Hi Marta, we have a customer for a six-rotor crop-spraying drone that can also tow lines. They supply a big farm-machinery maker, who sells it under his own badge and reopens the price every January. So I need 10,000 a year at a works cost of 2,900 euros without the battery, with room to take 3% off each year.

It carries 20 litres (20 kg) and sprays at least 5 litres a minute. It flies on a 51.8 V pack and may draw 6,200 W in hover with a full tank, for at least seven minutes. Peak lift has to be 1.5 times the full weight. In the air it may be 3 m across. In the truck it gets 1.5 m square of floor. One person loads it, so nothing he lifts may weigh over 25 kg. Refilling, changing the battery and packing up are done in gloves, without tools. It must keep its height over the crop by itself and show the pilot the view ahead. It lands full on 15 degree slopes, gets pesticide everywhere and is hosed down at night. Some users tow with the tank empty: three 7 mm ropes and one thin line from under the nose. The pull is 200 N in all, and it may all come on one rope. The thin line has to drop on command even if the main radio is dead.

We're a light-metal and plastics firm. We have no composites shop, and milling time is what we're shortest of. Assembly is by semi-skilled people with hand tools.

The designer's answer:

## What 20 kg of liquid asks of the rotors

I budget 28.1 kg dry, so 48.1 kg or 472 N full. Six rotors with 132 N of peak thrust each give 792 N, 1.68 times that.

Rotor size follows from the 6,200 W. Six 838 mm discs have 3.31 m² of area. Ideal hover power is 472 N × √(472 / (2 × 1.2 × 3.31)) = 3,640 W, so rotor, motor and controller together must reach 59%. At the same efficiency, 762 mm rotors would need 3,640 × 838/762 / 0.587 = 6,820 W, which is too much.

A rotor needs about 3.2 N m in hover (3,640 / 6 / 0.75 = 809 W at the shaft, at an estimated 2,430 rpm) and 5.3 N m at peak. The bought motor gives 4 and 6 N m.

One arm points forward, one aft and two to each side. The side rotors of a pair stand 868 mm apart, which leaves 30 mm between tip circles. The longest diagonal is 1,884 + 838 = 2,722 mm.

## Main choices

| Question | Chosen | Weighed against it | Why that loses |
|---|---|---|---|
| Packing | Hinged arms | Plug-in arms | Power, bus and hose joints on each arm, and loose pieces in the truck |
| Frame | Two die-castings on two box beams | Carbon plates | No composites shop; bought-in milled plates work against the price |
| Tank | Hung between the beams | Slung under the frame | Its body's top stands at 602 mm and the frame's underside at 440, so the frame would rise at least 162 mm |
| Arm tubes | Carbon, 40 × 36 mm | Aluminium, same size | 3.1 m of tube weighs 2.0 kg instead of 1.15 kg, about 160 W more in hover |

The 2,900 euros settle the frame: one end-block casting serves as both nose and tail, so a single die makes 20,000 a year.

## Arms that fold by hand

Fork and tongue turn on a 6 mm pin at one side, which leaves the middle free for the wires. Open, their faces butt. A sleeve with an M52 × 2 thread draws them together in 6.5 turns; unscrewed, it slides back to free the hinge. Friction rings brake the hinge. At 2 × 1.3 N m they hold a loosened nose or tail arm of up to 2.6 / (9.81 × 0.21 × sin 13°) = 5.6 kg where it is put, but the long side arms are steadied by hand.

The side hinges lean 13 degrees in front and 17 at the rear. The front arms fold back and down into hooks on the rear legs, then the rear ones fold forward and up beside the tank. The nose and tail arms fold sideways, 210 mm from their rotors.

Loads in a side arm at 132 N:

- **Tube, where it leaves the tongue:** 132 × 0.556 = 73 N m, or 34 MPa.
- **Sleeve, if it carried the bending alone:** 88 N m over 6,300 mm³, or 14 MPa.
- **Root clamp:** 92 N m over a 40 mm saddle puts about 3.4 kN on the outer pair of M5 screws. At 2 N m they would hold about 4 kN, a thin margin, and ears 6.6 mm thick bear no more. So the side caps' ears are 8.6 mm thick: 3 N m stresses them 1.5 × (6.6 / 8.6)² = 0.88 times as much, and the pair holds 4 × 3 / 2 = 6 kN.

## Tank, battery and balance

The tank's middle lies 60 mm ahead of centre and the 6.4 kg battery 131 mm behind it. If the rest balances, the centre of mass moves from 8 mm ahead when full to 30 mm behind when empty. Over the rotors' 3.19 m of levers, 276 N × 0.030 m takes 2.6 N each to trim.

Both lift straight out after two turn-buttons each. A valve under the tank opens as it seats, and the battery meets blade contacts.

## Getting the liquid out

Four diaphragm pumps of 1.5 L/min feed a two-channel flow meter. Each channel serves the T-bar under one rear side arm, with two nozzles on each bar. The front side arms carry no spray gear: idle valves, hoses and clamps there would weigh 0.4 kg and cost about 80 W in hover. One hose clip stays on each, to stop its sleeve.

The narrowest place on the suction side is the manifold's 5 mm inlet. There 6 L/min runs at 5.1 m/s, a velocity head of 0.13 bar against 0.03 bar from a full tank. The pumps have to suck.

## Towing from the nose

The ropes hang on M6 eye bolts through a rail and a 40 mm box beam. Two upright cleats, a hanger and two stays to the front legs hold the beam. A rope that trails at 30 degrees pulls 173 N down and 100 N back. The sideways pull, 26 mm below the rail, is 2.6 N m. With the 173 N down, the bolt's 16 mm collar needs 2.6 / 0.008 + 173 = 498 N of clamp not to tip. Each N m at its nut, beyond the locking drag, gives 1 / (0.2 × 0.006) = 833 N.

That pull at the nose pitches the machine with about 78 N m, which adds 24 N to each front rotor; the outermost eye adds 6 N on one side. At the estimated 29.6 kg, mean lift is √((290 + 173)² + 100²) / 6 = 79 N, which makes 109 N of the 132 N. With a full tank it would pass the limit, so towing stays an empty-tank job.

A small servo drops the thin line. It has its own receiver and cell.

The rope gear comes off for spraying, since its 0.6 kg would cost about 120 W in hover. Five M4 screws in the nose and two M5 bolts at the legs hold it, and the servo's taped lead is unplugged at the receiver. The two bolts then go back into the leg clamps, which would otherwise slip. The keys and a spanner, with thread locker and tape for putting the gear back, lie in the box.

## Standing on a slope

Four rubber feet stand 460 mm apart across and at least 408 mm apart lengthwise. Even with the full machine's centre of mass as high as the arms, at 495 mm, and 8 mm ahead, it tips at atan(196/495) = 22 degrees. If one foot takes the whole 472 N, the 25 × 1.2 mm leg sees 38 N m in its bend, or 74 MPa, and 31 N m at its socket before the braces help.

## Materials and processes at 10,000 a year

| Pieces | Material | Process | What it asks of the shape |
|---|---|---|---|
| End blocks, arm caps, hinges, motor seats, clamps and housings, blade hubs, leg sockets | A380 | Die casting | Draft and even walls; then drilling jigs and lathes, with milling only on the hinge lugs |
| Blades, sleeves, pod covers, battery bay, latches, hooks, T-bars, clips, shackles | PA6-GF30 | Injection moulding | Thin ribbed walls, cored holes |
| Nose, tail and pump covers | PC-ABS | Injection moulding | 2.2 mm wall |
| Tank; its feet | HDPE | Blow moulding; injection moulding | Wide radii |
| Tank cap, manifold | PP | Injection moulding | Lugs reached through windows |
| Beams, legs, skids, stems | 6061-T6 | Sawn; legs bent soft, then aged | Stock sections |
| Braces, stays | 6061-T4 | Ends pressed flat | Soft temper |
| Arm and leg clamps | 6063-T6 | Sawn from extrusions | One constant section |
| Pump plate, keel, hub plates, cleats | 5052-H32 | Blanked; some bent | 1.5 to 3 mm sheet |
| Seals, grommets | Foam, EPDM | Die cut | Flat |

Bought: carbon tubes, motor parts, battery, pumps, meter, valves, radar, camera, radio and antennas. A glass outer ply keeps the carbon off the aluminium around it.

## Wires

At the budgeted mass, loaded hover draws 6,200 / 51.8 = 120 A. The controllers limit the peak to 6 × 46 = 276 A; the battery socket takes 300 A for 30 s. Each end block has a distribution board that feeds three arms through fuses. The looms run inside the tubes, with coiled slack for folding and a grommet at each end.

## Assembly and service

Beams and end blocks go together on dowels, then landing gear, pump unit and boards. Arms come as finished units, each held by a cap with four screws, so a damaged one is swapped in the same way once the cover is off and its loom and hose are unplugged. The screws are tightened crosswise with a torque wrench, to 3 N m on the side caps and 2 N m on the end caps. The side caps have button heads, which take a smaller key, so the two wrenches can't be mixed up. Braces, radar and rope beam follow, then covers, propellers, tank and battery.

## Check against the brief

| Target | Verdict |
|---|---|
| 20 litres, 20 kg | Estimated at 20.2 litres; to be tested by filling |
| 5 L/min | 6 L/min rated; to be tested because of the suction side |
| 51.8 V | Met, 14 cells × 3.7 V |
| 6,200 W in hover | Missed: about 6,400 W at the estimated mass, see below |
| 7 minutes | 932 Wh × 85% / 6,400 W = 7.4 minutes; to be tested |
| 1.5 times full weight | 1.6 by calculation at the estimated mass; thrust to be tested |
| 3 m in flight | Met, 2.72 m |
| 1.5 m square packed | Met, about 1.3 × 1.25 m with the blades swung back |
| 25 kg per lift | Estimated at 23 kg without battery and 21 kg for a full tank; to be tested by weighing |
| Gloves, no tools | No tools: met, with sleeves, turn-buttons and a 126 mm cap; their grip in gloves is to be tested |
| Height keeping, view ahead | Radar and camera fitted; to be tested |
| 15 degree slope | Met at rest, 22 degrees; touching down on it is to be tested |
| Spray and hosing | Gaskets, grommets and sealed bearings; to be tested. That PC-ABS, PA6 and EPDM stand the pesticides' solvents isn't shown: soak them under load, and change what cracks or swells |
| 200 N on one rope | Rotors hold by calculation, the eye bolt too once its nut's torque is set; the plastic shackles and the beam's mounts are to be worked out and tested |
| Separate line drop | Own receiver and cell; to be tested |
| 2,900 euros, 3% a year | Not costed, which must be done before the dies are ordered; the shared end block, cast and moulded pieces, and standard bought parts serve it |
| Little milling | Lugs only, but on 120,000 hinge castings a year; the hours are to be worked out |
| Hand tools | Missed in part: bearings, shafts and pins need a press with stops; welded and soldered units must come finished |

Weak spots, and what must change:

- **Mass:** cast aluminium is heavy. With wiring, I estimate 29.6 kg dry, or 29.0 kg for spraying with the rope gear off, 0.9 kg over the budget. Lift then falls to 1.6 times the weight, and hover power rises to about 6,400 W, over the limit. To hover on 6,200 W, the castings, end blocks first, must lose these 29.0 − 28.1 = 0.9 kg. Their walls are mostly 2 to 3 mm already, so their strength has to be worked out again; this leaves no margin, so hover power is then to be measured.
- **Blade tips:** 30 mm between the side rotors leaves little for bending blades. Blades that touch bring the machine down, so these rotors must move apart by as much as the tips are found to stray at peak thrust; the 3 m leave room, but folding has to be checked again. The moulded blades' fatigue strength, damp, has to be worked out too.
- **Arm sleeves:** only friction keeps them from unscrewing in flight, and a freed arm can fold. They need a catch that opens in gloves.

The model that follows has neither the lighter castings nor the wider rotor spacing nor the sleeve catch. All three hold up its release: spacing and catch because the machine could fall, the mass because it decides the casting dies.

design.py (build123d, millimetres) builds the pieces and their assembly, and ends with product, the parts list, where each made piece names the folder of its shop programs. Its other words: bodies: what moves as one, the first standing still; joins: how the copies of a body hold; joints: a tree, each at 0 in the pose drawn; stops: copies that meet at the end of a range; followers: pushed along until they touch; cables: drawn only; order: each copy with the way it comes from, and how far; show: about six seconds of the product at work; limbs: a latch, tab or flap that bends as part of its piece; carries: the load of its use; yearly: how many are made in a year; spec: the ratings, loads, sizes and flows of such a product; drives: what moves each axis; tools: tool points with their payload; balances: it walks, flies, swims or balances; harnesses: wires and cables with their ends, holds and runs, cut to length. Part 1 of 5:

FILE: design.py
"""Folding six-rotor crop sprayer with a rope beam. The nose points to -y."""
from collections import defaultdict
from functools import cache, partial
from math import atan2, cos, degrees, radians, sin, sqrt, tan

from build123d import *


# ---- Layout
ARM_Z = 495
SIDE_ROTOR, SWEEP, SIDE_ARM = (836, 434), 16, 640  # rotor place, arm angle, hinge to rotor
END_ROTOR, RISE, END_ARM = (729, 577), 8, 210  # front and rear arms: y and z, slope, hinge to rotor
FOLD, HINGE_ROLL, END_ROLL = 107.5, (13, 17), 10  # the hinges lean, so that folded arms, stems and aerials pass each other
TUBE_D, TUBE_BORE, BOND = 40, 36, 0.2
STUB_L = 224
DRAFT, STOCK, CLAMP_GAP = 1.5, 0.5, 0.4
CLEAR = {2: 2.4, 3: 3.4, 4: 4.5, 5: 5.5, 6: 6.6}
PITCH = {2: 0.4, 3: 0.5, 4: 0.7, 5: 0.8, 6: 1}
DOWEL_D, DOWEL_PRESS, DOWEL_HOLE = 4, 3.98, 4.1  # ISO 2338 pins clock the arms and locate the beams

# ---- Arm hinge
PILOT_D, TAIL_D, TONGUE_D, LOCK_D, LOCK_PITCH = 49.4, 45, 44, 52, 2
FORK_L, TONGUE_L, HEAD_L, SHOULDER, KEY_X = 95, 84, 14, 22, 30
TONGUE_CONE, FLANGE_LEAD, MOUTH_LEAD = (1.1, 4), 1, 2.5  # lead the sleeve back onto the tongue
LOCK_THREAD = (17, 30)
LOCK_TURN = 360 * (LOCK_THREAD[1] - LOCK_THREAD[0]) / LOCK_PITCH
PIN_D, PIN_L, PIN_Y, KNUCKLE_R = 6, 28, 14, 6
PIN_PRESS = 0.03
EYE_D, DRAG_RING_L, DRAG_RING_GRIP = 7, 6, 0.04  # two tolerance rings in the tongue brake the hinge
LUG_W, LUG_PLAY, LUG_CORE, NOTCH_L, NOTCH_Y, WAY_EDGE = 16, 0.2, 3, 9, 4, 1.5
WAY_WAIST, WAY_ROUND = 6, 8  # behind its waist the way opens in a round, over which the loom bends
SLEEVE_D, SLEEVE_BORE, SLEEVE_L, SLEEVE_THREAD, SLEEVE_TRAVEL = 57.6, 49.8, 60, 16, 54
LOOM_D, SQUEEZE, GROMMET_SLIT = 9, 1, 1.5
STUB_PLUG_BORE, STUB_PLUG_L = 30, 46

# ---- Motor pod; heights from the arm's axis
POD_L, POD_W, POD_CORNER, POD_EDGE, POD_WALL, DECK_Z, DECK_T = 112, 74, 18, 8, 2, 25, 3
POD_BOTTOM, POD_KEEL, KEEL_EDGE = -37, (109, 48), 9  # the keel's length and width at its bottom
DISH_D, DISH_Z, DISH_EDGE, FIN_XS, FIN_Z = 102, 16, 6, range(-24, 25, 8), 6
SOCKET = (-86, -40)
PEG_X, PEG_D = -48, 6  # keys the pod to its tube
POD_CLAMP_END, POD_CLAMP_EAR, COLLAR_X = -62, 6.5, -61.5
CORD_D, CORD_GROOVE, POD_SEAL_X = 1.5, (1.2, 2), -58.5  # O-rings: depth and width of their grooves
POD_GASKET_W, POD_GASKET_T, POD_SEAM = 2.5, 1, 0.7
POD_EARS, POD_THREAD = [(-74, 28), (-74, -28)], 8.6
POD_WELLS, POD_FLANGE, WELL_R = [(x, y) for x in (-46, 46) for y in (27, -27)], 4, 4.5
AERIAL_X, GLAND_X, POD_PORT_D = 38, -26, 6.5
BASE_HOLES = [(x, y) for x in (-18, 18) for y in (18, -18)]
LEAD_X, LEAD_SLOT = 29, (24, 9)
ESC_Z, ESC_T, ESC_HOLES = 13, 1.6, [(x, y) for x in (-22, 22) for y in (29.5, -29.5)]
BRIDGE_X, COOLER, PAD_T, PAD_GAP = 6, (13, 66), 1.5, 1.2
ESC_PLUGS, PHASE_PITCH = {"J1": (-13.5, 0), "J2": (-30, 18), "J3": (19, 0), "J4": (-30, -18)}, 7.2

# ---- Motor
BASE_D, BASE_T, TOWER_D, TOWER_TOP, TOWER_BORE = 74, 6, 36, 52, 25
BEARING_D, BEARING_W, SHAFT_D = 28, 8, 12  # ISO 15, size 6001
BEARING_SEAT, JOURNAL_D, SHAFT_PRESS, SHAFT_HEAD = BEARING_D - 0.02, SHAFT_D + 0.01, 0.03, (15, 3)
STATOR_D, STACK = 84, (33.5, 54.5)
BELL_D, YOKE_BORE, YOKE_Z, BELL_TOP, BELL_LIP = 93, 89, (33, 57.5), 61, STACK[1] + 1.3
RETAINER_T, SHAFT_END = 1.2, DECK_Z + 0.4  # the shaft ends short, so that the retainer clamps the inner rings

# ---- Propeller, 33 x 9 inch
PROP_D, PROP_PITCH, CONING, BLADE_SWING = 838, 229, 3, 120
PIVOT_X, HUB_SCREW_Y, HUB_W, HUB_D, HUB_T, CAP_T = 30, 12.5, 26, 40, 8, 3
ROOT_D, ROOT_T, SHIM_T, WAVE_GAP, BUSH_D = 32, 9.3, 0.5, 0.7, 8
ROOT_BUSH, PIVOT_HEAD, PIVOT_THREAD = (13, 9), (13, 3), (6, 11)  # across and long
ROOT_GROOVE = (12.7, 2.6, 2.2)  # radius, width and depth; it cores out the root from both sides
CAMBER, CHORD_RISE = 0.06, 1.5  # the chord stands steeper than the face that the pitch is measured on
BLADE = [  # from the pivot: station, leading edge, trailing edge, thickness, edge land, share of the pitch
    (8, 13, -13, 6.1, 5.4, 0), (20, 13.5, -13.5, 6.1, 4.4, 0), (36, 15, -18, 6.2, 2.4, 0.25), (55, 21, -31, 5.7, 1.4, 0.65),
    (78, 25, -43, 5.4, 1, 0.93), (105, 26, -46, 5, 1, 1), (145, 25, -44, 4.5, 1, 1), (195, 23, -39, 4, 1, 1),
    (250, 20, -33, 3.5, 1, 1), (300, 17, -27, 3, 1, 1), (340, 13, -23, 2.5, 1, 1), (370, 8, -20, 2.1, 1, 1),
    (PROP_D / 2 - PIVOT_X, -1, -18, 1.7, 1, 1)]

# ---- Centre frame; the end block's heights count from its underside
FLOOR_Z, FLOOR_T, EAR_T, EAR_Y = 440, 2.5, 6, 88
BODY_X, BODY_BACK, BODY_CORNER, BODY_FRONT, BODY_FLAT = 184, 192, 318, 360, 60
HOOD_H, HOOD_CROWN, HOOD_EDGE, HOOD_WALL = 126, 820, 12, 2.2
HOOD_SCREW_Z, HOOD_SIDE_Y = 9, 285
HOOD_GASKET, HOOD_SEAM = (5, 1.5), 1  # width and thickness of the foam, and what the hood squeezes it to
SIDE_NOTCH, END_NOTCH, NOTCH_R, BACK_NOTCH, SHUT_OFF = 50, 64, 24, BODY_BACK + 7.5, 2.5
ARM_SEAL_T, END_SEAL_T, BACK_SEAL_T = 5, 8, 10
SPINE_Y, SPINE_H, SPINE_T, SILL = 278.5, 50, 2.4, (240, 188.5)  # the sill stops the tank
BEAM_X, BEAM_W, BEAM_H, BEAM_WALL, BEAM_L = 160, 30, 80, 1.5, 380
BEAM_TOP = FLOOR_Z + EAR_T + BEAM_H
BEAM_BOLTS = (100, 136)
NUT_PLATE = (20, 52, 8)
RIVET_NUT_D, RIVET_NUT_L = 6, 10.5  # M4
BEAM_WAY_Z, BUS_WAY_Z, VIDEO_WAY_Z, PLUG_T = 513, 510, 518.5, 6
SADDLE_PITCH, SADDLE_SPAN, SADDLE_L = 28, 58, 40
CAP_EARS = {TAIL_D: 9, TUBE_D: 7}  # how high the ears of side and end caps reach, by the cap's bore
PEDESTAL_WALL, CRADLE_T, DOWEL_SEAT = 2, 3, 6
PDB_Y, PDB_Z, PDB_SIZE = 248, 11, (196, 52, 2)
PDB_HOLES = [(-92, 20), (92, 20), (-92, -20), (92, -20), (-22, 20), (22, 20)]
PDB_PLUGS = {"J1": (9.5, 2), "J2": (-9.5, 2), "J3": (38, 2), "J4": (56, 2), "J5": (75, -18), "J6": (-75, -18), "J7": (-45, -18), "J8": (75, 6),
             "J9": (-75, 6), "J10": (-45, 6), "J11": (68, 19), "J12": (-76, 19), "J13": (92, 0), "J14": (-92, 0), "J15": (40, 19),
             "J16": (23.5, 2), "J17": (-23.5, 2), "J18": (-60, 6)}
TERMINALS = {"J1": "VBAT", "J2": "GND", "J3": "VBAT", "J4": "GND", "J16": "VBAT", "J17": "GND"}
BATTERY_TERMINALS, TERMINAL_PINS = ("J1", "J16", "J2", "J17"), [(4.4 * i, 4.4 * j) for i in (-1, 0, 1) for j in (-1, 0, 1)]
MODULE_AT, MODULE_Z, MODULE_SIZE = (80, 307), 37, (62, 38, 1.6)
MODULE_HOLES = [(x, y) for x in (-26, 26) for y in (-14, 14)]
DAMPER_H, FLIGHT_PLUG = 8, (0, -13)
SOCKET_BOLTS = [(-40, 208), (40, 208)]
EYE_BOLTS = [(-36, 344), (36, 344)]  # camera or tail lamp
PAD_H, EYE_W = 10, 54
FLOOR_WAY, FLOOR_WAY_D, WAY_D, BREATHER = (66, 213), 14, 22, (-80, 212)
PLATE_BOLTS = [(-112, 210), (112, 210)]
SHROUD_BOLTS = [(-147, 250), (147, 250)]
HANGER_BOLT = (-134, 310)
RTK_AT, RTK_Z, RTK_HOLE, PAD_EDGE = (127, 250), 566, 12.5, 3
MAST_AT, MAST_H, MAST_LEAN, MAST_W, MAST_T = (145, 295), 96, 21, 12, 2.5  # the 7-shaped mast carries the 4G antenna
MAST_FOOT, MAST_HEAD, MAST_DIP, MAST_BOLTS = (24, 30, 3), (-3, 53, 22), 4, [(0, 10.5), (0, -10.5)]  # the head's ends and width
MAST_WAY, PATCH_SIZE = (MAST_AT[0] - 20, MAST_AT[1]), (52, 20, 4)

# ---- Battery and tank
BAY_Y, BAY_SIZE, BAY_Z, BAY_WALL, BAY_FLANGE = 131, (274, 113), 397, 2.1, 3
BAY_SCREW_X, BAY_SCREWS, BAY_PLAY = 168, (96, 154), 0.6
LATCH_HUB = 5.8
LATCH_AT, LATCH_NOSE, LATCH_TAIL, LATCH_W, LATCH_T, LATCH_SWING = (152, 125), 22, 22, 20, 3.5, 132
BATTERY_H, BATTERY_TOP = 158, 582
BLADE_SOCKET_Z, SOCKET_BACK, TERMINAL_TOP, LUG_T, LOCK_WASHER_T = 476, 216, 8.5, 1, 1.2
TANK_Y, TANK_L, TANK_WALL, TANK_EDGE, TANK_BLEND = -60, 256, 2.3, 13, 4  # it holds 20 litres
TANK_BOTTOM, TANK_TOP = 296, 588
TANK_BEAD = [(139, 488, 6), (146.1, 503.5, 16), (139, 519, 6)]  # centres the tank between the beams
TANK_SIDE = [(90, TANK_BOTTOM, 18), (139, 436, 16), *TANK_BEAD, (139, BEAM_TOP, 4), (180, BEAM_TOP, 15), (199, 559, 18), (184, TANK_TOP, 15)]
TANK_CROWN, TANK_RIBS, TANK_RIB = ((-162, 54), 200, 597), range(-129, 22, 50), (26, 150, 602)  # each: across, length, top
TANK_STEPS = [(121, 136, (309, 420), 16), (128, 92, (320, 350), 12)]  # on both flanks: reach, length, heights, radius
TUNNEL_D, TUNNEL_Z, TUNNEL_SLOPE = 38, 316, 24  # the feed hose rises in it
GRIP_X, GRIP_Z, GRIP_L, GRIP_EDGE = 157, (543, 566), 40, 5  # a pocket for latch and fingers in each shoulder
TANK_LATCH_AT, TANK_LATCH_NOSE, TANK_LATCH_SWING, TANK_PLAY = (168, 80), 28, (-1.3, 98.3), 0.5
TANK_FEET, TANK_FOOT_H = [(x, y) for x in (-48, 48) for y in (-85, 85)], 18
NECK_X, NECK_D, NECK_TOP = 127, 84, 615
NECK_LEAD, NECK_STARTS, BEAD_Z, BEAD_SWEEP = 18, (15, 135, 255), NECK_TOP - 7, (-50, 90)
GASKET_BORE, GASKET_T, GASKET_SHUT = NECK_D - 10, 3, 2
OUTLET_D = 25

# ---- Pump unit
SHEET_T = 2
PLATE_Y, PLATE_FLANGE, PLATE_Z = -193, -230, 326
KEEL_Z, KEEL_T, KEEL_W, KEEL_H, KEEL_END, RISER_W = TANK_BOTTOM - 28, 1.5, 66, 14, 82, 58
RISER_BOLT_X, RISER_BOLT_ZS, TAB_T = 21, (334, 386), 3
SHROUD_TOP, SHROUD_BOTTOM, SHROUD_Z, SHROUD_FRONT, SHROUD_WALL, SHROUD_FLARE = 135, 103, 313, -284, 2.2, 6
PUMP_XS, PUMP_Z, PUMP_HEAD, PUMP_PORT, PUMP_SCREW = (-75, -25, 25, 75), 362, 42, 57, 12
METER_H, METER_GRIP, METER_L, METER_SCREW = 26, 24, 190, 14
SPRAY_Z, SPRAY_SIZE, SPRAY_STAND = 411, (184, 42, 1.6), 6
SPRAY_HOLES = [(-87, 15), (87, 15), (-50, -15), (50, -15), (0, 15)]
SPRAY_PLUGS = {"J1": (-40, 8), **{f"J{n}": (x, -8) for n, x in enumerate(PUMP_XS, 2)}, "J6": (60, 10), "J7": (25, 11), "J8": (0, -8)}
FEED_Z, FEED_WAY_Z, SENSOR_Y, SEAT_SCREW, MANIFOLD_W = 325, 321, -105, 13, 15

# ---- Landing gear
SKID_X, SKID_Z, SPLAY, RAKE = 230, 21, 8.4, 20
LEG_D, LEG_WALL, LEG_START, LEG_STUB, LEG_BEND, LEG_L = 25, 1.2, 178, 54, 65, 351
SKID_D, SKID_WALL, SKID_L, SKID_BOLT = 22, 1.5, 456, 194
FOOT_L, FOOT_BORE = 28, 24.3
LEG_BOLT, LEG_SOCKET_D, LEG_SOCKET_L, LEG_FLANGE, LEG_PLAY = 21, 30, 34, 4, 0.2
LEG_SOCKET_PLAN = [(146, 90), (174, 90), (190, 150), (190, 196), (152, 217), (135, 211), (143, 180)]
BRACE_Z, BRACE_D, STAY_D, STRUT_WALL, STRUT_END = 209, 14, 10, 1, 9
BRACE_FLAT, STAY_FLAT, BRACE_START, STAY_DRAIN = 26, 34, 10, 45
COLLAR_WALL, COLLAR_W, COLLAR_EAR, COLLAR_BOLT, SLIT = 2.5, 28, 3, 28, 3  # the slit leaves 1 to draw up beside a strut's flat
CROSS_D, CROSS_H, CROSS_HOLES = 64, 12.5, [(23, 0), (-23, 0), (0, 25), (0, -25)]
CROSS_BOLT_R, CROSS_GRIP = 23, 19.6  # a bolt through each brace
RADAR_D, RADAR_H = 63, 83.5
HOOK_W, HOOK_R, HOOK_T, HOOK_Y, HOOK_SCREWS = 16, 20.4, 4, -20, (-103, -81)  # the screws' heights count from the folded arm
LEG_HOOK_W, LEG_HOOK_LEAD = 10, 23  # the leg's hook stands this far ahead of its bolt
JAW_T, JAW_ROOT, JAW_BEND = 2.4, 10, 4.5  # a jaw springs from this far off the arm's axis, through this angle
JAW_WRAP, JAW_LIP = 25, (4, 55)  # degrees past the tube's middle; radius and turn of the lip that leads the tube in
WHIP_EYE, WHIP_LUG, WHIP_STUD, WHIP_ELBOW, WHIP_L = (-13, 24.5), 3, 9, 7, 97

# ---- Spray gear on the side arms; along the arm from the rotor
VALVE_X, STEM_X, CLIP_XS, HOSE_Z, HOSE_D = -107, -178, (-324, -533), -33, 6
CLAMP_L, CLAMP_WALL, CLAMP_PAD, CLAMP_SCREW_Y, CLAMP_BOLT_Z, CLAMP_EAR = 36, 2.5, -27, 16, 23.7, 9
CLAMP_TOP, CLAMP_HUMP = 27, 18  # the ears' height, and the length of their top
STEM_D, STEM_TOP, STEM_SOCKET_H, STEM_PIN = 18, -28, 20, 12
BAR_Z, BAR_TILT, BAR_W, BAR_H, BAR_T, BAR_SOCKET = -238, 2, 25, 21, 3, 50
NOZZLE_XS, NOZZLE_D, TEE_X = (-105, 165), 10, 23
STEM_L = STEM_TOP - BAR_Z - 6

# ---- Rope beam
ROPE_X, ROPE_Y, ROPE_Z, ROPE_BEAM, ROPE_BEAM_L = 40, -316, 327, 40, 224
RAIL, RAIL_L, RAIL_GAP = (20, 15), 218, 3
EYE_XS, EYE_L = (-54, 54, 122), 70
CLEAT_BOLTS, CLEAT_FOOT, CLEAT_HOLE = 46, 21, 12  # over the first two eyes
STAY_XS, HANGER_X = (-64, 110), 143
EYE_R, EYE_WIRE, EYE_DROP, ROPE_D = 9, 6, 20, 7
SHACKLE_R, SHACKLE_L, SHACKLE_T, SHACKLE_WALL, THIMBLE_Y = 17, 52, 12, 2.4, -26  # each half
RELEASE_X, RELEASE_SCREW, RELEASE_DEPTH, RELEASE_WALL = 49, 24, 25, 2
RELEASE_BAR, RELEASE_STEM = (31, 5, -14), (10.5, -46)  # half widths, and heights from the rail's middle
SERVO_AT, SERVO_SIZE, SERVO_OFFSET, SERVO_TABS, TAB_Z = (-3.5, -4.5), (20, 9, 16.5), 5, 26, 13
LINE_JAW_R, LINE_JAW_Z, LINE_JAW_T, LINE_JAW_SWING, SERVO_SHAFT, LINE_SLOT = 39, 18.5, 1.5, 8, (4.8, 3.8), 3
ROPE_ENDS = [(-472, -425), (85, -425), (472, -425)]


# ---------------------------------------------------------------- Frames of reference
def way(frame, x=0, y=0, z=0):
    """A direction given in a frame, in the product's axes."""
    return tuple(round(v, 6) for v in (frame * Pos(x, y, z)).position - frame.position)


def spot(frame, x=0, y=0, z=0):
    """A point given in a frame, in the product's axes."""
    return tuple(round(v, 4) for v in (frame * Pos(x, y, z)).position)


def facing(at, z, x=None):
    return Plane(at, x_dir=x, z_dir=z).location


def lean(height, angle=DRAFT):
    return abs(height) * tan(radians(angle))


FLIP, HALF_TURN = Rot(180, 0, 0), Rot(0, 0, 180)
ENDS = [HALF_TURN * Pos(0, 0, FLOOR_Z), Pos(0, 0, FLOOR_Z)]  # nose, tail
CORNERS = [(1, -1), (1, 1), (-1, 1), (-1, -1)]


def side_pod(sx, sy):
    return Pos(sx * SIDE_ROTOR[0], sy * SIDE_ROTOR[1], ARM_Z) * Rot(0, 0, 90 - sx * (90 - sy * SWEEP))


def side_hinge(sx, sy):
    """x runs out along the arm, y the way it folds: front arms back and down, rear arms forward and up."""
    return side_pod(sx, sy) * Pos(-SIDE_ARM, 0, 0) * Rot(90 + sx * sy * (90 - sy * HINGE_ROLL[sy > 0]), 0, 0)


def end_pod(sy):
    return Pos(0, sy * END_ROTOR[0], END_ROTOR[1]) * Rot(0, 0, sy * 90) * Rot(0, -RISE, 0)


def end_hinge(sy):
    return end_pod(sy) * Pos(-END_ARM, 0, 0) * Rot(-END_ROLL, 0, 0)


def roll_of(frame, direction):
    """The turn about a frame's x axis that brings its z axis onto this direction."""
    return round(degrees(atan2(-Vector(direction).dot(Vector(way(frame, y=1))), Vector(direction).dot(Vector(way(frame, z=1))))))


SIDE_ROLLS = [roll_of(side_pod(*corner), way(side_hinge(*corner), z=1)) for corner in CORNERS]


def folded_arm(sx, sy):
    return side_hinge(sx, sy) * Pos(0, PIN_Y, 0) * Rot(0, 0, FOLD) * Pos(0, -PIN_Y, 0)


def folded(sx, sy):
    """The axis of a folded side arm."""
    return Axis(spot(folded_arm(sx, sy)), way(folded_arm(sx, sy), x=1))


def mouth_angle(hook, sy):
    """The slope, in a right-hand hook's frame, on which its arm swings out."""
    out = Vector(way(folded_arm(1, sy), y=-1))
    return round(90 - out.get_angle(Vector(way(hook, y=1))))


def leg_frame(sx, sy):
    """x runs along the skid toward this leg, y up in the leg's plane."""
    along, up = Vector(0, sy, 0), Vector(-sx * sin(radians(SPLAY)), 0, cos(radians(SPLAY)))
    return facing((sx * SKID_X, 0, SKID_Z), along.cross(up), along)


LEG_TOP = Pos(LEG_START + LEG_STUB, LEG_BEND, 0) * Rot(0, 0, RAKE) * Pos(LEG_BEND, LEG_L, 0)


def leg_axis(sx, sy):
    """From the top of a leg downward."""
    top = leg_frame(sx, sy) * LEG_TOP
    return Axis(spot(top), way(top, y=-1))


def meets(axis, k, value):
    """The point of an axis at which coordinate k has this value."""
    return axis.position + axis.direction * ((value - tuple(axis.position)[k]) / tuple(axis.direction)[k])


def strut_frames(leg, start, end):
    """A strut aimed from a point of a leg's axis: the frames of its collar and of its bolt hole."""
    along = (end - start).normalized()
    bolt = leg.direction.cross(along).normalized()
    out = bolt.cross(leg.direction)
    eye = start + along * (COLLAR_BOLT / along.dot(out))
    return facing(eye - out * COLLAR_BOLT, leg.direction, out), facing(eye, bolt, along)


def brace_frames(sx, sy):
    return strut_frames(leg_axis(sx, sy), meets(leg_axis(sx, sy), 2, BRACE_Z), Vector(0, 0, BRACE_Z))


def stay_top(sx):
    return Vector(STAY_XS[sx > 0], ROPE_Y + ROPE_BEAM / 2 + STRUT_WALL, ROPE_Z)


def stay_frames(sx):
    return strut_frames(leg_axis(sx, -1), meets(leg_axis(sx, -1), 1, stay_top(sx).Y), stay_top(sx))


def stay_sizes(sx):
    """The distance between a stay's holes, and the twist between its flats."""
    eye = Plane(stay_frames(sx)[1])
    return round((stay_top(sx) - eye.origin).length, 2), round(eye.z_dir.get_signed_angle(Vector(0, 1, 0), eye.x_dir) % 180, 1)


def leg_hook_frame(sx):
    """Where a folded front arm crosses the rear leg: x out from the leg's axis, y up, z along the arm."""
    leg, arm = leg_axis(sx, 1), folded(sx, -1)
    out = Vector(sx * cos(radians(SPLAY)), 0, sin(radians(SPLAY)))
    across = arm.direction.cross(out)
    down = round((arm.position - leg.position).dot(across) / leg.direction.dot(across))
    return facing(leg.position + leg.direction * down, out.cross(across if across.Z > 0 else -across), out)


def upper_hook_frame(sx):
    """Square to a folded rear arm: x out from the aircraft's middle, y up, z along the arm."""
    arm = folded(1, 1)
    return facing((0, HOOK_Y, meets(arm, 1, HOOK_Y).Z), (0, sx * arm.direction.Y, sx * arm.direction.Z), (sx, 0, 0))


LEG_HOOK_BOLT = round((leg_hook_frame(1).position - leg_axis(1, 1).position).length)
LEG_HOOK_X = round(Plane(leg_hook_frame(1)).to_local_coords(Plane(leg_hook_frame(1)).intersect(folded(1, -1))).X, 1)
HOOK_X, HOOK_FOOT = round(meets(folded(1, 1), 1, HOOK_Y).X, 1), BEAM_X + BEAM_W / 2
WHIP_AT = upper_hook_frame(1) * Pos(HOOK_X + WHIP_EYE[0], WHIP_EYE[1], WHIP_LUG / 2)
BRACE_L = round((brace_frames(1, 1)[1].position - Vector(0, 0, BRACE_Z)).length) - BRACE_START
CROSS_BOLTS = [way(brace_frames(*corner)[1], x=-CROSS_BOLT_R)[:2] for corner in CORNERS]
SADDLES = [(Pos(0, 0, -FLOOR_Z) * side_pod(sx, 1) * Pos(SADDLE_L / 2 - SIDE_ARM - FORK_L, 0, 0), TAIL_D) for sx in (1, -1)]
SADDLES.append((Pos(0, 0, -FLOOR_Z) * end_pod(1) * Pos(SADDLE_L / 2 - END_ARM - HEAD_L - STUB_L, 0, 0), TUBE_D))
SADDLE_HOLES = [(x * SADDLE_PITCH / 2, y * SADDLE_SPAN / 2) for x in (-1, 1) for y in (-1, 1)]
LEG_SOCKET_BOLTS = [(BEAM_X, y) for y in BEAM_BOLTS] + [spot(SADDLES[0][0], *SADDLE_HOLES[0])[:2]]


def hood_screws():
    """On the outside of a hood, in the end block's frame; z points out of the wall."""
    frames = []
    for sx in (1, -1):
        cheek = (sx * (BODY_X + BODY_FLAT) / 2, (BODY_CORNER + BODY_FRONT) / 2), (sx * (BODY_FRONT - BODY_CORNER), BODY_X - BODY_FLAT)
        for at, out in (((sx * BODY_X, HOOD_SIDE_Y), (sx, 0)), cheek):
            frames.append(facing((*at, FLOOR_T), (*out, 0), (0, 0, 1)) * Rot(0, DRAFT, 0) * Pos(HOOD_SCREW_Z, 0, 0))
    return frames


# ---------------------------------------------------------------- Features
def outline(*corners):
    """A closed sketch through (x, y) or (x, y, radius) corners."""
    if sum(a[0] * b[1] - b[0] * a[1] for a, b in zip(corners, corners[1:] + corners[:1])) < 0:
        corners = corners[::-1]
    with BuildSketch() as sketch:
        Polygon(*[c[:2] for c in corners], align=None)
        for x, y, radius in (c for c in corners if len(c) == 3):
            fillet(sketch.vertices().sort_by_distance((x, y, 0))[0], radius)
    return sketch.sketch


def symmetric(*corners):
    """The corners of a right half, followed by those of the left."""
    return [*corners, *[(-x, *rest) for x, *rest in corners[::-1]]]


def turned(*corners, axis=Axis.Z, mode=Mode.ADD):
    """Revolves a half section of (radius, height) corners."""
    radial = Plane(axis.position, z_dir=axis.direction).x_dir
    revolve(Plane(axis.position, radial, radial.cross(axis.direction)) * outline(*corners), axis, mode=mode)


def prism(sketch, start, end, plane=Plane.XY, taper=0, mode=Mode.ADD):
    """Extrudes a sketch between two heights over a plane; with a taper it narrows toward the end."""
    with BuildPart() as feature:
        extrude(plane.offset(start) * sketch, end - start, dir=plane.z_dir)
        if taper:
            sides = feature.faces() - feature.faces().filter_by(plane)
            draft(sides, plane.offset(start), taper if end > start else -taper)
    add(feature.part, mode=mode)


def block(x, y, z, radius=0, taper=0, plane=Plane.XY, mode=Mode.ADD):
    """A block between two values on each axis, with its upright edges rounded."""
    corners = [(x[0], y[0]), (x[1], y[0]), (x[1], y[1]), (x[0], y[1])]
    prism(outline(*[(*c, radius) if radius else c for c in corners]), *z, plane, taper, mode)


def span(size, middle=0):
    return middle - size / 2, middle + size / 2


def boss(points, d, start, end, taper=0, plane=Plane.XY, mode=Mode.ADD):
    """Round bosses of diameter d at their end, wider toward the start by the draft."""
    root = d / 2 + lean(end - start, taper)
    with Locations(*[plane.location * Pos(x, y, (start + end) / 2) for x, y in points]):
        if taper:
            Cone(*((root, d / 2) if end > start else (d / 2, root)), abs(end - start), mode=mode)
        else:
            Cylinder(d / 2, abs(end - start), mode=mode)


def disc(d, start, end, plane=Plane.XY, taper=0):
    boss([(0, 0)], d, start, end, taper, plane)


def holes(points, d, start, end, plane=Plane.XY, taper=0):
    boss(points, d, start, end, taper, plane, Mode.SUBTRACT)


def bore(d, start, end, plane=Plane.XY, taper=0):
    holes([(0, 0)], d, start, end, plane, taper)


def dowel_holes(x, rolls):
    """Through one wall of a tube that lies along x."""
    for roll in rolls:
        holes([(x, 0)], DOWEL_HOLE, STUB_PLUG_BORE / 2 - 1, TAIL_D, Plane(Rot(roll, 0, 0)))


def tapped(mouth, into, d, depth):
    """A blind thread, with the tap drill's hole and point under it."""
    core, drilled = (d - PITCH[d]) / 2, depth + 3 * PITCH[d]
    turned((0, -1), (d / 2, -1), (d / 2, depth), (core, depth), (core, drilled), (0, drilled + 0.6 * core), axis=Axis(mouth, into),
           mode=Mode.SUBTRACT)


def rib(a, b, start, end, thick=2.2, taper=1, mode=Mode.ADD):
    """An upright rib from a to b, of this thickness at its end."""
    along = Vector(*b) - Vector(*a)
    block((0, along.length), span(thick + 2 * lean(end - start, taper)), (start, end), 0, taper, Plane((*a, 0), along, (0, 0, 1)), mode)


# ---------------------------------------------------------------- Arm hinge
FORK_LUGS = [(LUG_W / 2, PIN_L / 2), (-PIN_L / 2, -LUG_W / 2)]
TONGUE_LUGS = [span(LUG_W - LUG_PLAY)]
FORK_SIDE = [(PILOT_D / 2, -KNUCKLE_R - 1), (PILOT_D / 2, LOCK_THREAD[0] - 1), (LOCK_D / 2, LOCK_THREAD[0]), (LOCK_D / 2, LOCK_THREAD[1]),
             (TAIL_D / 2, LOCK_THREAD[1]), (TAIL_D / 2, FORK_L - 0.5), (TAIL_D / 2 - 0.5, FORK_L)]
TONGUE_SIDE = [(PILOT_D / 2, -KNUCKLE_R - 1), (PILOT_D / 2, SHOULDER),
               (TONGUE_D / 2, SHOULDER), (TONGUE_D / 2, TONGUE_L - TONGUE_CONE[1]), (TONGUE_D / 2 - TONGUE_CONE[0], TONGUE_L)]
FORK_KEYS, TONGUE_KEYS, SOCKET_LEAD = (FORK_L - SADDLE_L / 2, SIDE_ROLLS), (KEY_X, [0]), 0.3  # a hole for each corner; the spare ones take the glue


def hinge_casting(length, tail_d, head, lugs):
    """A socket along +x with a D-shaped way for the wires, and the lugs beside it."""
    end, tail, front, shoulder = length + STOCK, tail_d / 2 + 0.3, -KNUCKLE_R - 1, head[-1][1]
    with BuildPart() as ears:
        with BuildSketch() as ear:
            with Locations((0, PIN_Y)):
                Circle(KNUCKLE_R)
                Polygon((0, -KNUCKLE_R), (HEAD_L, -KNUCKLE_R - 0.3), (HEAD_L, KNUCKLE_R + 0.3), (0, KNUCKLE_R), align=None)
        prism(ear.sketch, -PIN_L, PIN_L)
        with BuildPart(mode=Mode.INTERSECT):
            for low, high in lugs:
                block((0, 30), (low - 0.6, high + 0.6), (HEAD_L, front), 0, 1, Plane.YZ)
        block((0, 30), span(LUG_CORE + 1), (front, HEAD_L), 0, 2, Plane.YZ, Mode.SUBTRACT)
    with BuildPart() as relief:
        slope = 1 / tan(radians(FOLD / 2))
        prism(outline((-9, -30), (0, -30), (0, NOTCH_Y), (NOTCH_L, NOTCH_Y + 0.3), (NOTCH_L, PIN_Y + NOTCH_L * slope), (19, PIN_Y + 19 * slope),
                      (-9, 30)), -30, 30)
        add(ears.part, mode=Mode.SUBTRACT)
    with BuildPart() as casting:
        turned((0, front), (PILOT_D / 2 + 0.2, front), *head, (tail + lean(end - shoulder, 0.7), shoulder), (tail, end),
               (TUBE_D / 2 - 0.2, end), (TUBE_D / 2 - 0.2 - lean(end - HEAD_L, 1), HEAD_L), (0, HEAD_L), axis=Axis.X)
        add(relief.part, mode=Mode.SUBTRACT)
        with BuildSketch() as passage:
            Circle(TUBE_BORE / 2)
            with Locations((NOTCH_Y + 8, 0)):
                Rectangle(20, TUBE_D, mode=Mode.SUBTRACT)
            fillet(passage.vertices().group_by(Axis.X)[-1], 2)
        prism(passage.sketch, -1, HEAD_L + 1, Plane.YZ, 2, Mode.SUBTRACT)
        fillet(casting.faces().sort_by_distance((-1, -TUBE_D / 2, 0))[0].inner_wires()[0].edges(), WAY_EDGE)
        with BuildPart(mode=Mode.SUBTRACT):
            flat = NOTCH_Y - 2
            prism(outline((WAY_WAIST, -TUBE_D), (WAY_WAIST, flat), (HEAD_L, flat + 0.5, WAY_ROUND), (HEAD_L + 0.5, TUBE_D), (HEAD_L + 1, -TUBE_D)),
                  -TUBE_D, TUBE_D)
            boss([(0, 0)], TUBE_BORE, HEAD_L + 1, WAY_WAIST, 2, Plane.YZ, Mode.INTERSECT)
    return casting.part


def fork_casting():
    start, end = LOCK_THREAD[0] - 1 - STOCK, LOCK_THREAD[1] + STOCK
    return hinge_casting(FORK_L, TAIL_D, [(PILOT_D / 2 + 0.6, start), (LOCK_D / 2 + 0.4, start + 1), (LOCK_D / 2 + 0.7, end)], FORK_LUGS)


def tongue_casting():
    return hinge_casting(TONGUE_L, TONGUE_D, [(PILOT_D / 2 + 0.7, SHOULDER + STOCK)], TONGUE_LUGS)


def hinge_half(casting, side, lugs, pin_hole, keys):
    length, socket = side[-1][1], (TUBE_D + BOND) / 2
    with BuildPart() as half:
        add(casting)
        turned((0, side[0][1]), *side, (socket + SOCKET_LEAD, length), (socket, length - SOCKET_LEAD), (socket, HEAD_L), (0, HEAD_L),
               axis=Axis.X, mode=Mode.INTERSECT)
        for low, high in lugs:
            for flank in ((low - 2, low), (high, high + 2)):
                block((-NOTCH_L, NOTCH_L), (NOTCH_Y + 2, 30), flank, mode=Mode.SUBTRACT)
        holes([(0, PIN_Y)], pin_hole, -PIN_L, PIN_L)
        dowel_holes(*keys)
    return half.part


def make_hinge_fork():
    return hinge_half(fork_casting(), FORK_SIDE, FORK_LUGS, PIN_D - PIN_PRESS, FORK_KEYS)


def make_hinge_tongue():
    return hinge_half(tongue_casting(), TONGUE_SIDE, TONGUE_LUGS, EYE_D, TONGUE_KEYS)


def sleeve_moulding():
    (mouth, end), r, seat, flange = span(SLEEVE_L), SLEEVE_D / 2, SLEEVE_BORE / 2, TONGUE_D / 2 + 0.25
    with BuildPart() as sleeve:
        turned((seat - 0.2, mouth + MOUTH_LEAD), (seat + MOUTH_LEAD, mouth), (r, mouth), (r - 0.7, end, 2), (flange - 0.1, end),
               (flange, SHOULDER + FLANGE_LEAD), (flange + FLANGE_LEAD + STOCK, SHOULDER - STOCK), (seat - 0.7, SHOULDER - STOCK), axis=Axis.X)
        for turn in range(15, 360, 30):
            grip = Rot(turn, 0, 0) * Plane.YZ.location
            with BuildSketch(grip * Pos(r - 1, 0, mouth)):
                Circle(1.9)
            with BuildSketch(grip * Pos(r - 1.3, 0, end - 8)):
                Circle(1.4)
            loft()
    return sleeve.part


def make_lock_sleeve():
    """A union nut: it screws onto the fork, and its flange draws the tongue's shoulder until both faces butt."""
    with BuildPart() as sleeve:
        add(sleeve_moulding())
        bore(SLEEVE_BORE, -SLEEVE_L / 2, SHOULDER, Plane.YZ)
        bore(LOCK_D, -SLEEVE_L / 2, SLEEVE_THREAD - SLEEVE_L / 2, Plane.YZ)
    return sleeve.part


def grommet_section(d):
    """Slit, so that it opens round the finished loom; the bore that it is pressed into shuts it."""
    with BuildSketch() as section:
        Circle(d / 2)
        Circle(LOOM_D / 2, mode=Mode.SUBTRACT)
        Rectangle(d, GROMMET_SLIT, align=(Align.MAX, Align.CENTER), mode=Mode.SUBTRACT)
    return section.sketch


def grommet(d):
    with BuildPart() as plug:
        prism(grommet_section(d), 0, PLUG_T)
    return plug.part


def make_stub_grommet():
    return grommet(STUB_PLUG_BORE + SQUEEZE)


def make_tube_grommet():
    return grommet(TUBE_BORE + SQUEEZE)


def make_root_grommet():
    return grommet(TUBE_D + BOND + SQUEEZE)


def make_stub_plug():
    """Bonded into the stub tube, it backs the wall under the saddle"""
    with BuildPart() as plug:
        disc(TUBE_BORE - BOND, STUB_L - STUB_PLUG_L, STUB_L, Plane.YZ)
        chamfer(plug.edges().sort_by(Axis.X)[0], 1)
        bore(STUB_PLUG_BORE, 0, STUB_L, Plane.YZ)
        dowel_holes(STUB_L - SADDLE_L / 2, [-END_ROLL])
    return plug.part


# ---------------------------------------------------------------- Motor pod
def pod_body(inset=0, floor=DECK_T - POD_WALL):
    """The upper half of a pod; with an inset, the room inside."""
    with BuildPart() as body:
        block(span(POD_L - 2 * inset), span(POD_W - 2 * inset), (0, DECK_Z - floor), POD_CORNER - inset, 1)
        fillet(body.faces().sort_by(Axis.Z)[-1].edges(), POD_EDGE - inset)
    return body.part


def pod_dish(inset=0):
    """The round deck under the motor, which overhangs both sides of the pod."""
    r = DISH_D / 2 - inset
    with BuildPart() as dish:
        turned((0, DISH_Z), (r, DISH_Z), (r - lean(DECK_Z - DISH_Z, 2), DECK_Z - inset, DISH_EDGE - inset), (0, DECK_Z - inset))
    return dish.part


DISH_CHEEK = symmetric((POD_L / 2 - POD_CORNER - 0.3, 0), (POD_L / 2 - POD_CORNER - 1.8, DISH_Z))  # the die's parting steps up here


def pod_ears():
    """The dish's overhangs, and the cooling fins that carry them."""
    side = POD_W / 2
    with BuildPart() as hollow:
        add(pod_dish(POD_WALL))
        block(span(2 * DISH_D), span(POD_W + 2 * lean(DECK_Z, 1)), (DECK_Z, 0), 0, 1, mode=Mode.SUBTRACT)
    with BuildPart() as fins:
        for x in FIN_XS:
            rib((x, -DISH_D / 2), (x, DISH_D / 2), DECK_Z - 1, FIN_Z, 1.2, 2.5)
        turned((0, FIN_Z), (side - 1, FIN_Z), (DISH_D / 2 - 1.5, DISH_Z + 1), (DISH_D / 2 - 1.5, DECK_Z - 1, DISH_EDGE - 1), (0, DECK_Z - 1),
               mode=Mode.INTERSECT)
    with BuildPart() as ears:
        block(span(POD_L), span(POD_W + 2 * lean(DISH_Z, 1)), (DISH_Z, 0), 0, 1)
        prism(outline(*DISH_CHEEK), *span(DISH_D), Plane.XZ, mode=Mode.INTERSECT)
        add(pod_dish())
        add(hollow.part, mode=Mode.SUBTRACT)
        add(fins.part)
    return ears.part


def pod_hull(inset=0):
    """The lower half, a keel that narrows downward."""
    with BuildPart() as hull:
        for z, (length, width) in ((0, (POD_L, POD_W)), (POD_BOTTOM, POD_KEEL)):
            with BuildSketch(Plane.XY.offset(z)):
                RectangleRounded(length - 2 * inset, width - 2 * inset, POD_CORNER - inset)
        loft(ruled=True)
        if inset:
            split(bisect_by=Plane.XY.offset(POD_BOTTOM + inset))
        fillet(hull.faces().sort_by(Axis.Z)[0].edges(), KEEL_EDGE - inset)
    return hull.part


def pod_scallops(wall=0, top=-POD_FLANGE):
    """The keel's corners are cut away under the cover's screws."""
    x, y = (abs(v) - WELL_R - wall - lean(POD_BOTTOM, 1) for v in POD_WELLS[0])
    with BuildPart() as scallops:
        block((x, POD_L), (y, POD_W), (POD_BOTTOM - 1, top), WELL_R + wall, 1)
        if not wall:
            fillet(scallops.faces().sort_by(Axis.Z)[-1].edges(), 0.9)
        mirror(about=Plane.XZ)
        mirror(about=Plane.YZ)
    return scallops.part


def pod_neck(side, start=SOCKET[0]):
    """The half socket for the arm tube, with its flange."""
    with BuildPart() as neck:
        disc(TUBE_D + 6, SOCKET[0] - 1, SOCKET[1] + 1, Plane.YZ)
        block((start, SOCKET[1]), span(60), (0, side * 24), taper=DRAFT, mode=Mode.INTERSECT)
        block((start + 0.2, SOCKET[1] - 2), span(69), (0, side * POD_FLANGE), 6, 2)
    return neck.part


def tube_bed():
    """The room for the arm tube and its O-ring."""
    with BuildPart() as bed:
        disc(TUBE_D, 2 * SOCKET[0], SOCKET[1] + 1, Plane.YZ)
        disc(TUBE_D + 2 * CORD_GROOVE[0], *span(CORD_GROOVE[1], POD_SEAL_X), Plane.YZ)
    return bed.part


WELL_D, WELL_Z = 18, DECK_Z - 4.6  # a blind well under the motor's shaft


def cooler_core():
    """Hollows the block that takes the ESC's heat to the deck; the motor base covers it."""
    with BuildPart() as core:
        block(span(COOLER[0] - 3, BRIDGE_X), span(COOLER[1] - 1), (DECK_Z, ESC_Z + PAD_GAP + POD_WALL), 1.5, 3)
        disc(WELL_D, DECK_Z, WELL_Z, taper=3)
    return core.part


def seat_casting():
    under = DECK_Z - DECK_T
    with BuildPart() as room:
        add(pod_body(POD_WALL, DECK_T))
        boss(POD_WELLS, 8.5, DECK_Z, 0, DRAFT, mode=Mode.SUBTRACT)
        for x, y in POD_WELLS:
            rib((x, y), (1.2 * x, 1.35 * y), DECK_Z, 0, 8.3, DRAFT, Mode.SUBTRACT)
        boss(ESC_HOLES, 6.5, DECK_Z, ESC_Z, 2, mode=Mode.SUBTRACT)
        for x, y in ESC_HOLES:
            rib((x, y), (x, 1.3 * y), DECK_Z, ESC_Z + 2, 6.3, 2, Mode.SUBTRACT)
        block(span(COOLER[0] + 1, BRIDGE_X), span(POD_W + 2), (DECK_Z, ESC_Z + PAD_GAP), 1.5, 2, mode=Mode.SUBTRACT)
        bore(WELL_D + 2 * POD_WALL, DECK_Z, WELL_Z - POD_WALL, taper=3)
    with BuildPart() as seat:
        add(pod_body())
        add(pod_ears())
        add(pod_neck(1))
        add(room.part, mode=Mode.SUBTRACT)
        boss(POD_EARS, 9, 1, 13, 2)
        add(tube_bed(), mode=Mode.SUBTRACT)
        boss([(PEG_X, 0)], PEG_D, under + 0.5, TUBE_BORE / 2, 2)
        add(cooler_core(), mode=Mode.SUBTRACT)
        block(span(LEAD_SLOT[1], LEAD_X), span(LEAD_SLOT[0]), (under - 1, DECK_Z + 1), 4, 3, mode=Mode.SUBTRACT)
    return seat.part


def make_motor_seat():
    with BuildPart() as seat:
        add(seat_casting())
        holes(BASE_HOLES, CLEAR[4], DECK_Z - DECK_T, DECK_Z)
        for at in POD_EARS + POD_WELLS:
            tapped((*at, 0), (0, 0, 1), 4, POD_THREAD)
        for at in ESC_HOLES:
            tapped((*at, ESC_Z), (0, 0, 1), 3, 7.5)
    return seat.part


def pod_seam():
    """The gasket's room; the cover bears on the seat only round its screws."""
    with BuildPart() as seam:
        block(span(2 * POD_L), span(2 * POD_L), (-POD_SEAM, 0))
        holes(POD_WELLS, 8, -POD_SEAM, 0)
    return seam.part


def make_pod_cover():
    with BuildPart() as room:
        add(pod_hull(POD_WALL))
        add(pod_scallops(POD_WALL, 1), mode=Mode.SUBTRACT)
        fillet([edge for edge in room.edges(Select.NEW) if edge.center().Z < -1], POD_WALL / 2)
    with BuildPart() as cover:
        add(pod_hull())
        add(pod_scallops(), mode=Mode.SUBTRACT)
        add(pod_neck(-1, COLLAR_X))
        add(room.part, mode=Mode.SUBTRACT)
        add(tube_bed(), mode=Mode.SUBTRACT)
        add(pod_seam(), mode=Mode.SUBTRACT)
        holes(POD_WELLS, CLEAR[4], -POD_FLANGE - 1, 0)
        holes([(AERIAL_X, 0), (GLAND_X, 0)], POD_PORT_D, POD_BOTTOM, POD_BOTTOM + POD_WALL)  # aerial and valve lead
        bore(3, POD_BOTTOM, POD_BOTTOM + POD_WALL)  # breather
    return cover.part


def make_pod_clamp():
    """The lower half of the socket, which takes the rotor's lift into the tube. Its two M4 screws are tightened to 1.2 N m."""
    with BuildPart() as clamp:
        disc(TUBE_D + 6, SOCKET[0] - 1, SOCKET[1], Plane.YZ)
        block((SOCKET[0] - 1, SOCKET[1]), span(72), (0, -POD_CLAMP_EAR))
        block((SOCKET[0], POD_CLAMP_END), span(69), (-CLAMP_GAP, -24), 6, DRAFT, mode=Mode.INTERSECT)
        add(tube_bed(), mode=Mode.SUBTRACT)
        holes(POD_EARS, CLEAR[4], 0, -POD_CLAMP_EAR - 0.1, taper=2.5)
    return clamp.part


def pod_gasket_section():
    """Its ends lie against the tube and its O-ring."""
    with BuildSketch() as section:
        RectangleRounded(POD_L, POD_W, POD_CORNER)
        Rectangle(-COLLAR_X, TUBE_D + 14, align=(Align.MAX, Align.CENTER))
        RectangleRounded(POD_L - 2 * POD_GASKET_W, POD_W - 2 * POD_GASKET_W, POD_CORNER - POD_GASKET_W, mode=Mode.SUBTRACT)
        Rectangle(2 * POD_L, TUBE_D, align=(Align.MAX, Align.CENTER), mode=Mode.SUBTRACT)
        with Locations((POD_SEAL_X, 0)):
            Rectangle(CORD_GROOVE[1], TUBE_D + 2 * CORD_D, mode=Mode.SUBTRACT)
    return section.sketch


def make_pod_gasket():
    with BuildPart() as gasket:
        prism(pod_gasket_section(), 0, POD_GASKET_T)
    return gasket.part


def make_gap_pad():
    with BuildPart() as pad:
        block(span(COOLER[0]), span(COOLER[1]), (0, PAD_T), 1)
    return pad.part


PHASE_SEAL, PHASE_WAYS, PHASE_D = [size + SQUEEZE / 2 for size in LEAD_SLOT[::-1]], [(0, n * PHASE_PITCH) for n in (-1, 0, 1)], 3.2


def make_phase_grommet():
    with BuildPart() as plug:
        block(span(PHASE_SEAL[0]), span(PHASE_SEAL[1]), (0, DECK_T), 4)
        holes(PHASE_WAYS, PHASE_D, 0, DECK_T)
    return plug.part


ESC_OUTLINE = [(y, x) for x, y in symmetric((31, -38), (34, -35), (34, 37), (31, 40.5), (22, 40.5), (20, 43), (20, 50), (17, 52.5))]
ESC_WINDOW = [(LEAD_X + 2 + y, x) for x, y in symmetric((9, -4.5), (11, -2.5), (11, 2.5), (9, 4.5))]  # the phase leads pass here


def make_esc_board():
    with BuildPart() as board:
        prism(outline(*ESC_OUTLINE), 0, ESC_T)
        prism(outline(*ESC_WINDOW), 0, ESC_T, mode=Mode.SUBTRACT)
        holes(ESC_HOLES, 3.2, 0, ESC_T)
    return board.part


# ---------------------------------------------------------------- Motor and propeller
def base_casting():
    low, top, flange = DECK_Z - STOCK, TOWER_TOP + STOCK, DECK_Z + BASE_T
    with BuildPart() as base:
        turned((TOWER_BORE / 2 - 1, low), (BASE_D / 2 + 0.6, low), (BASE_D / 2 + 0.3, flange), (TOWER_D / 2 + 2.5, flange),
               (TOWER_D / 2 + 2.3, STACK[0] + STOCK),
               (TOWER_D / 2 + 0.7, STACK[0] + STOCK), (TOWER_D / 2 + 0.3, top), (TOWER_BORE / 2 - 0.2, top))
        for x in (LEAD_X, -LEAD_X):
            block(span(LEAD_SLOT[1], x), span(LEAD_SLOT[0]), (flange + 1, low - 1), 4, 3, mode=Mode.SUBTRACT)
    return base.part


def make_motor_base():
    seat, tower = BEARING_SEAT / 2, TOWER_D / 2 - 0.02
    with BuildPart() as base:
        add(base_casting())
        turned((seat + 0.4, DECK_Z), (BASE_D / 2, DECK_Z), (BASE_D / 2, STACK[0]), (tower, STACK[0]), (tower, TOWER_TOP - 0.5),
               (tower - 0.5, TOWER_TOP),
               (seat + 0.4, TOWER_TOP), (seat, TOWER_TOP - 0.4), (seat, TOWER_TOP - BEARING_W), (TOWER_BORE / 2, TOWER_TOP - BEARING_W),
               (TOWER_BORE / 2, DECK_Z + BEARING_W), (seat, DECK_Z + BEARING_W), (seat, DECK_Z + 0.4), mode=Mode.INTERSECT)
        holes(BASE_HOLES, 4, DECK_Z, DECK_Z + BASE_T)
    return base.part

def bell_casting():
    deck, lip = BELL_TOP - 2.5, BELL_LIP
    with BuildPart() as bell:
        turned((5.2, TOWER_TOP - STOCK), (8, TOWER_TOP - STOCK), (8.2, TOWER_TOP + 1), (17, TOWER_TOP + 1), (17.4, deck, 1), (41.6, deck, 1),
               (42, lip),
               (YOKE_BORE / 2 + 0.3, lip), (YOKE_BORE / 2 + 0.4, YOKE_Z[1]), (BELL_D / 2, YOKE_Z[1]), (BELL_D / 2 - 0.15, BELL_TOP, 1),
               (4.9, BELL_TOP))
        vent = outline((21, -5, 2), (38, -14, 3), (38, 14, 3), (21, 5, 2))
        for turn in range(30, 390, 60):
            prism(vent, deck - 0.1, BELL_TOP + 1, Plane(Rot(0, 0, turn)), 4, Mode.SUBTRACT)
    return bell.part


HUB_SCREWS, PIVOTS = [(0, HUB_SCREW_Y), (0, -HUB_SCREW_Y)], [(PIVOT_X, 0), (-PIVOT_X, 0)]
ROOT_GAP = WAVE_GAP + ROOT_T + 2 * SHIM_T


def make_bell():
    with BuildPart() as bell:
        add(bell_casting())
        spigot = YOKE_BORE / 2 - 0.02
        turned((0, TOWER_TOP), (spigot, TOWER_TOP), (spigot, YOKE_Z[1]), (BELL_D, YOKE_Z[1]), (BELL_D, BELL_TOP + 1), (0, BELL_TOP + 1),
               mode=Mode.INTERSECT)
        bore(SHAFT_D, TOWER_TOP, BELL_TOP)
        holes(HUB_SCREWS, 4, TOWER_TOP, BELL_TOP)
    return bell.part


SHAFT_SIDE = [(JOURNAL_D / 2 - 0.5, SHAFT_END), (JOURNAL_D / 2, SHAFT_END + 0.5), (JOURNAL_D / 2, TOWER_TOP),
              ((SHAFT_D + SHAFT_PRESS) / 2, TOWER_TOP + 0.5), ((SHAFT_D + SHAFT_PRESS) / 2, BELL_TOP),
              (SHAFT_HEAD[0] / 2 - 0.02, BELL_TOP), (SHAFT_HEAD[0] / 2 - 0.02, BELL_TOP + SHAFT_HEAD[1])]
SHAFT_THREAD = 11


def make_motor_shaft():
    with BuildPart() as shaft:
        turned((0, SHAFT_END), *SHAFT_SIDE, (0, SHAFT_SIDE[-1][1]))
        chamfer(shaft.edges().sort_by(Axis.Z)[-1], 0.5)
        tapped((0, 0, SHAFT_END), (0, 0, 1), 5, SHAFT_THREAD)
    return shaft.part


HUB_OUTLINE = symmetric((6, -HUB_D / 2, 8), (16, -HUB_W / 2, 8), (PIVOT_X + HUB_W / 2, -HUB_W / 2, 12), (PIVOT_X + HUB_W / 2, HUB_W / 2, 12),
                        (16, HUB_W / 2, 8), (6, HUB_D / 2, 8))


def hub_casting():
    with BuildPart() as hub:
        prism(outline(*HUB_OUTLINE), 0, HUB_T, taper=2)
        boss(HUB_SCREWS, 8.5, HUB_T, HUB_T + ROOT_GAP, 2)
        bore(SHAFT_HEAD[0] - 1.6, HUB_T, 0, taper=3)
        holes(HUB_SCREWS, 2.8, HUB_T + ROOT_GAP, 0, taper=2)
        holes(PIVOTS, PIVOT_HEAD[0] + 0.6, 0, PIVOT_HEAD[1], taper=3)
        for x in span(PIVOT_X + 1):  # pockets that even the walls
            block(span(9, x), span(HUB_W - 7), (0, HUB_T - 3), 3, 3, mode=Mode.SUBTRACT)
    return hub.part


def make_blade_hub():
    with BuildPart() as hub:
        add(hub_casting())
        bore(SHAFT_HEAD[0], 0, HUB_T)
        holes(HUB_SCREWS, CLEAR[4], 0, HUB_T + ROOT_GAP)
        holes(PIVOTS, BUSH_D, 0, HUB_T)
    return hub.part


def make_hub_plate():
    with BuildPart() as plate:
        prism(outline(*HUB_OUTLINE), 0, CAP_T)
        holes(HUB_SCREWS, CLEAR[4], 0, CAP_T)
        holes(PIVOTS, PIVOT_THREAD[0] + 0.1, 0, CAP_T)
    return plate.part


def camber_point(row, u, hand):
    """The point of a blade section's mean line at the share u of its chord; hand is 1 for anticlockwise."""
    station, leading, trailing, _, _, share = row
    y = leading + u * (trailing - leading)
    slope = share * (PROP_PITCH / radians(360) / (station + PIVOT_X) + lean(1, CHORD_RISE))
    arch = share * 4 * CAMBER * (leading - trailing) * u * (1 - u)
    return Vector(station, hand * y, y * slope + arch + share * lean(station - BLADE[1][0], CONING))


def blade(hand):
    with BuildPart() as part:
        sections = []
        for row in BLADE:
            thick, land = row[3:5]
            shares = (0, 0.08, 0.2, 0.4, 0.6, 0.8, 1)
            half = [Vector(0, 0, land / 2 + 1.3 * (thick - land) * sqrt(u) * (1 - u)) for u in shares]
            back, face = ([camber_point(row, u, hand) + side * h for u, h in zip(shares, half)] for side in (1, -1))
            sections.append(Face(Wire([Edge.make_spline(back, parameters=shares), Edge.make_line(back[-1], face[-1]),
                                       Edge.make_spline(face, parameters=shares), Edge.make_line(face[0], back[0])])))
        loft(sections)
        disc(ROOT_D, *span(ROOT_T))
        bore(ROOT_BUSH[0] + BOND / 2, *span(ROOT_T))
        inner, outer = span(ROOT_GROOVE[1], ROOT_GROOVE[0])
        for side in (1, -1):
            face, floor = side * ROOT_T / 2, side * (ROOT_T / 2 - ROOT_GROOVE[2])
            turned((inner, face), (inner + 0.2, floor, 0.5), (outer - 0.2, floor, 0.5), (outer, face), mode=Mode.SUBTRACT)
    return part.part


def make_blade_ccw():
    return blade(1)


def make_blade_cw():
    return blade(-1)


# ---------------------------------------------------------------- Centre frame
def body_plan(inset=0):
    with BuildSketch() as plan:
        add(outline(*symmetric((BODY_X, BODY_BACK, 17), (BODY_X, BODY_CORNER, 40), (BODY_FLAT, BODY_FRONT, 150))))
        if inset:
            offset(amount=-inset)
    return plan.sketch


BLOCK_PADS = SOCKET_BOLTS + EYE_BOLTS
PDB_POSTS = [(x, PDB_Y + y) for x, y in PDB_HOLES]
MODULE_POSTS = [(MODULE_AT[0] + x, MODULE_AT[1] + y) for x, y in MODULE_HOLES]
CLEAT_POSTS = [(x, y) for x in EYE_XS[:2] for y in span(CLEAT_BOLTS, -ROPE_Y)]
BLIND_POSTS, BLIND_THREAD = [*CLEAT_POSTS, *PLATE_BOLTS, HANGER_BOLT], 9.5  # tapped from below, and shut against the hood's inside
BEAM_DOWEL_Y, GUSSET_H = sum(BEAM_BOLTS) / 2, 48
GUSSET_XS = span(BEAM_W + 4.4, BEAM_X)


def pedestal(frame, d, inset=0):
    """An arm's cradle on its tower; with an inset, the room that the die cores out of it from below."""
    upright, roof = Plane((*spot(frame, z=-6)[:2], 0), (*way(frame, x=1)[:2], 0), (0, 0, 1)), inset * CRADLE_T / PEDESTAL_WALL
    grow = 2 * (lean(frame.position.Z, 0.8) - inset)
    back, front = span(SADDLE_L + grow)
    if d == TUBE_D:  # the end arm's tower has the spine for its back wall
        back = SPINE_Y + inset - upright.origin.Y
    with BuildPart() as tower:
        block((back, front), span(SADDLE_SPAN + 10 + grow), (0, frame.position.Z + 5), 6 + grow / 2, 0.8, upright)
        block(span(100), span(100), (-CLAMP_GAP - roof, 20), plane=Plane(frame), mode=Mode.SUBTRACT)
        bore(d + 2 * roof, -SADDLE_L, SADDLE_L, Plane(frame * Plane.YZ.location))
    return tower.part


def pedestal_core(frame, d):
    """Bosses for the cap's screws and the dowel hang from its roof; those for leg socket and pump cover reach the floor."""
    with BuildPart() as core:
        add(pedestal(frame, d, PEDESTAL_WALL))
        for x, y in SADDLE_HOLES:
            at = spot(frame, 1.05 * x, 1.02 * y, -8)
            holes([at[:2]], 10.5, at[2] + 9, at[2] - 8, taper=2)
        at = spot(frame, z=-d / 2 - DOWEL_SEAT)
        holes([at[:2]], 9, at[2] + DOWEL_SEAT + 1, at[2] - 4, taper=2)
        x, y = LEG_SOCKET_BOLTS[-1]
        holes(symmetric((x - 0.8, y - 0.6)), 11, frame.position.Z, 0, taper=0.7)
        holes(SHROUD_BOLTS, 8, frame.position.Z, 0, taper=1)
    return core.part


def mirrored(sx, x, y, *_):
    """A point of the plan's right half, on the side sx."""
    return sx * x, y
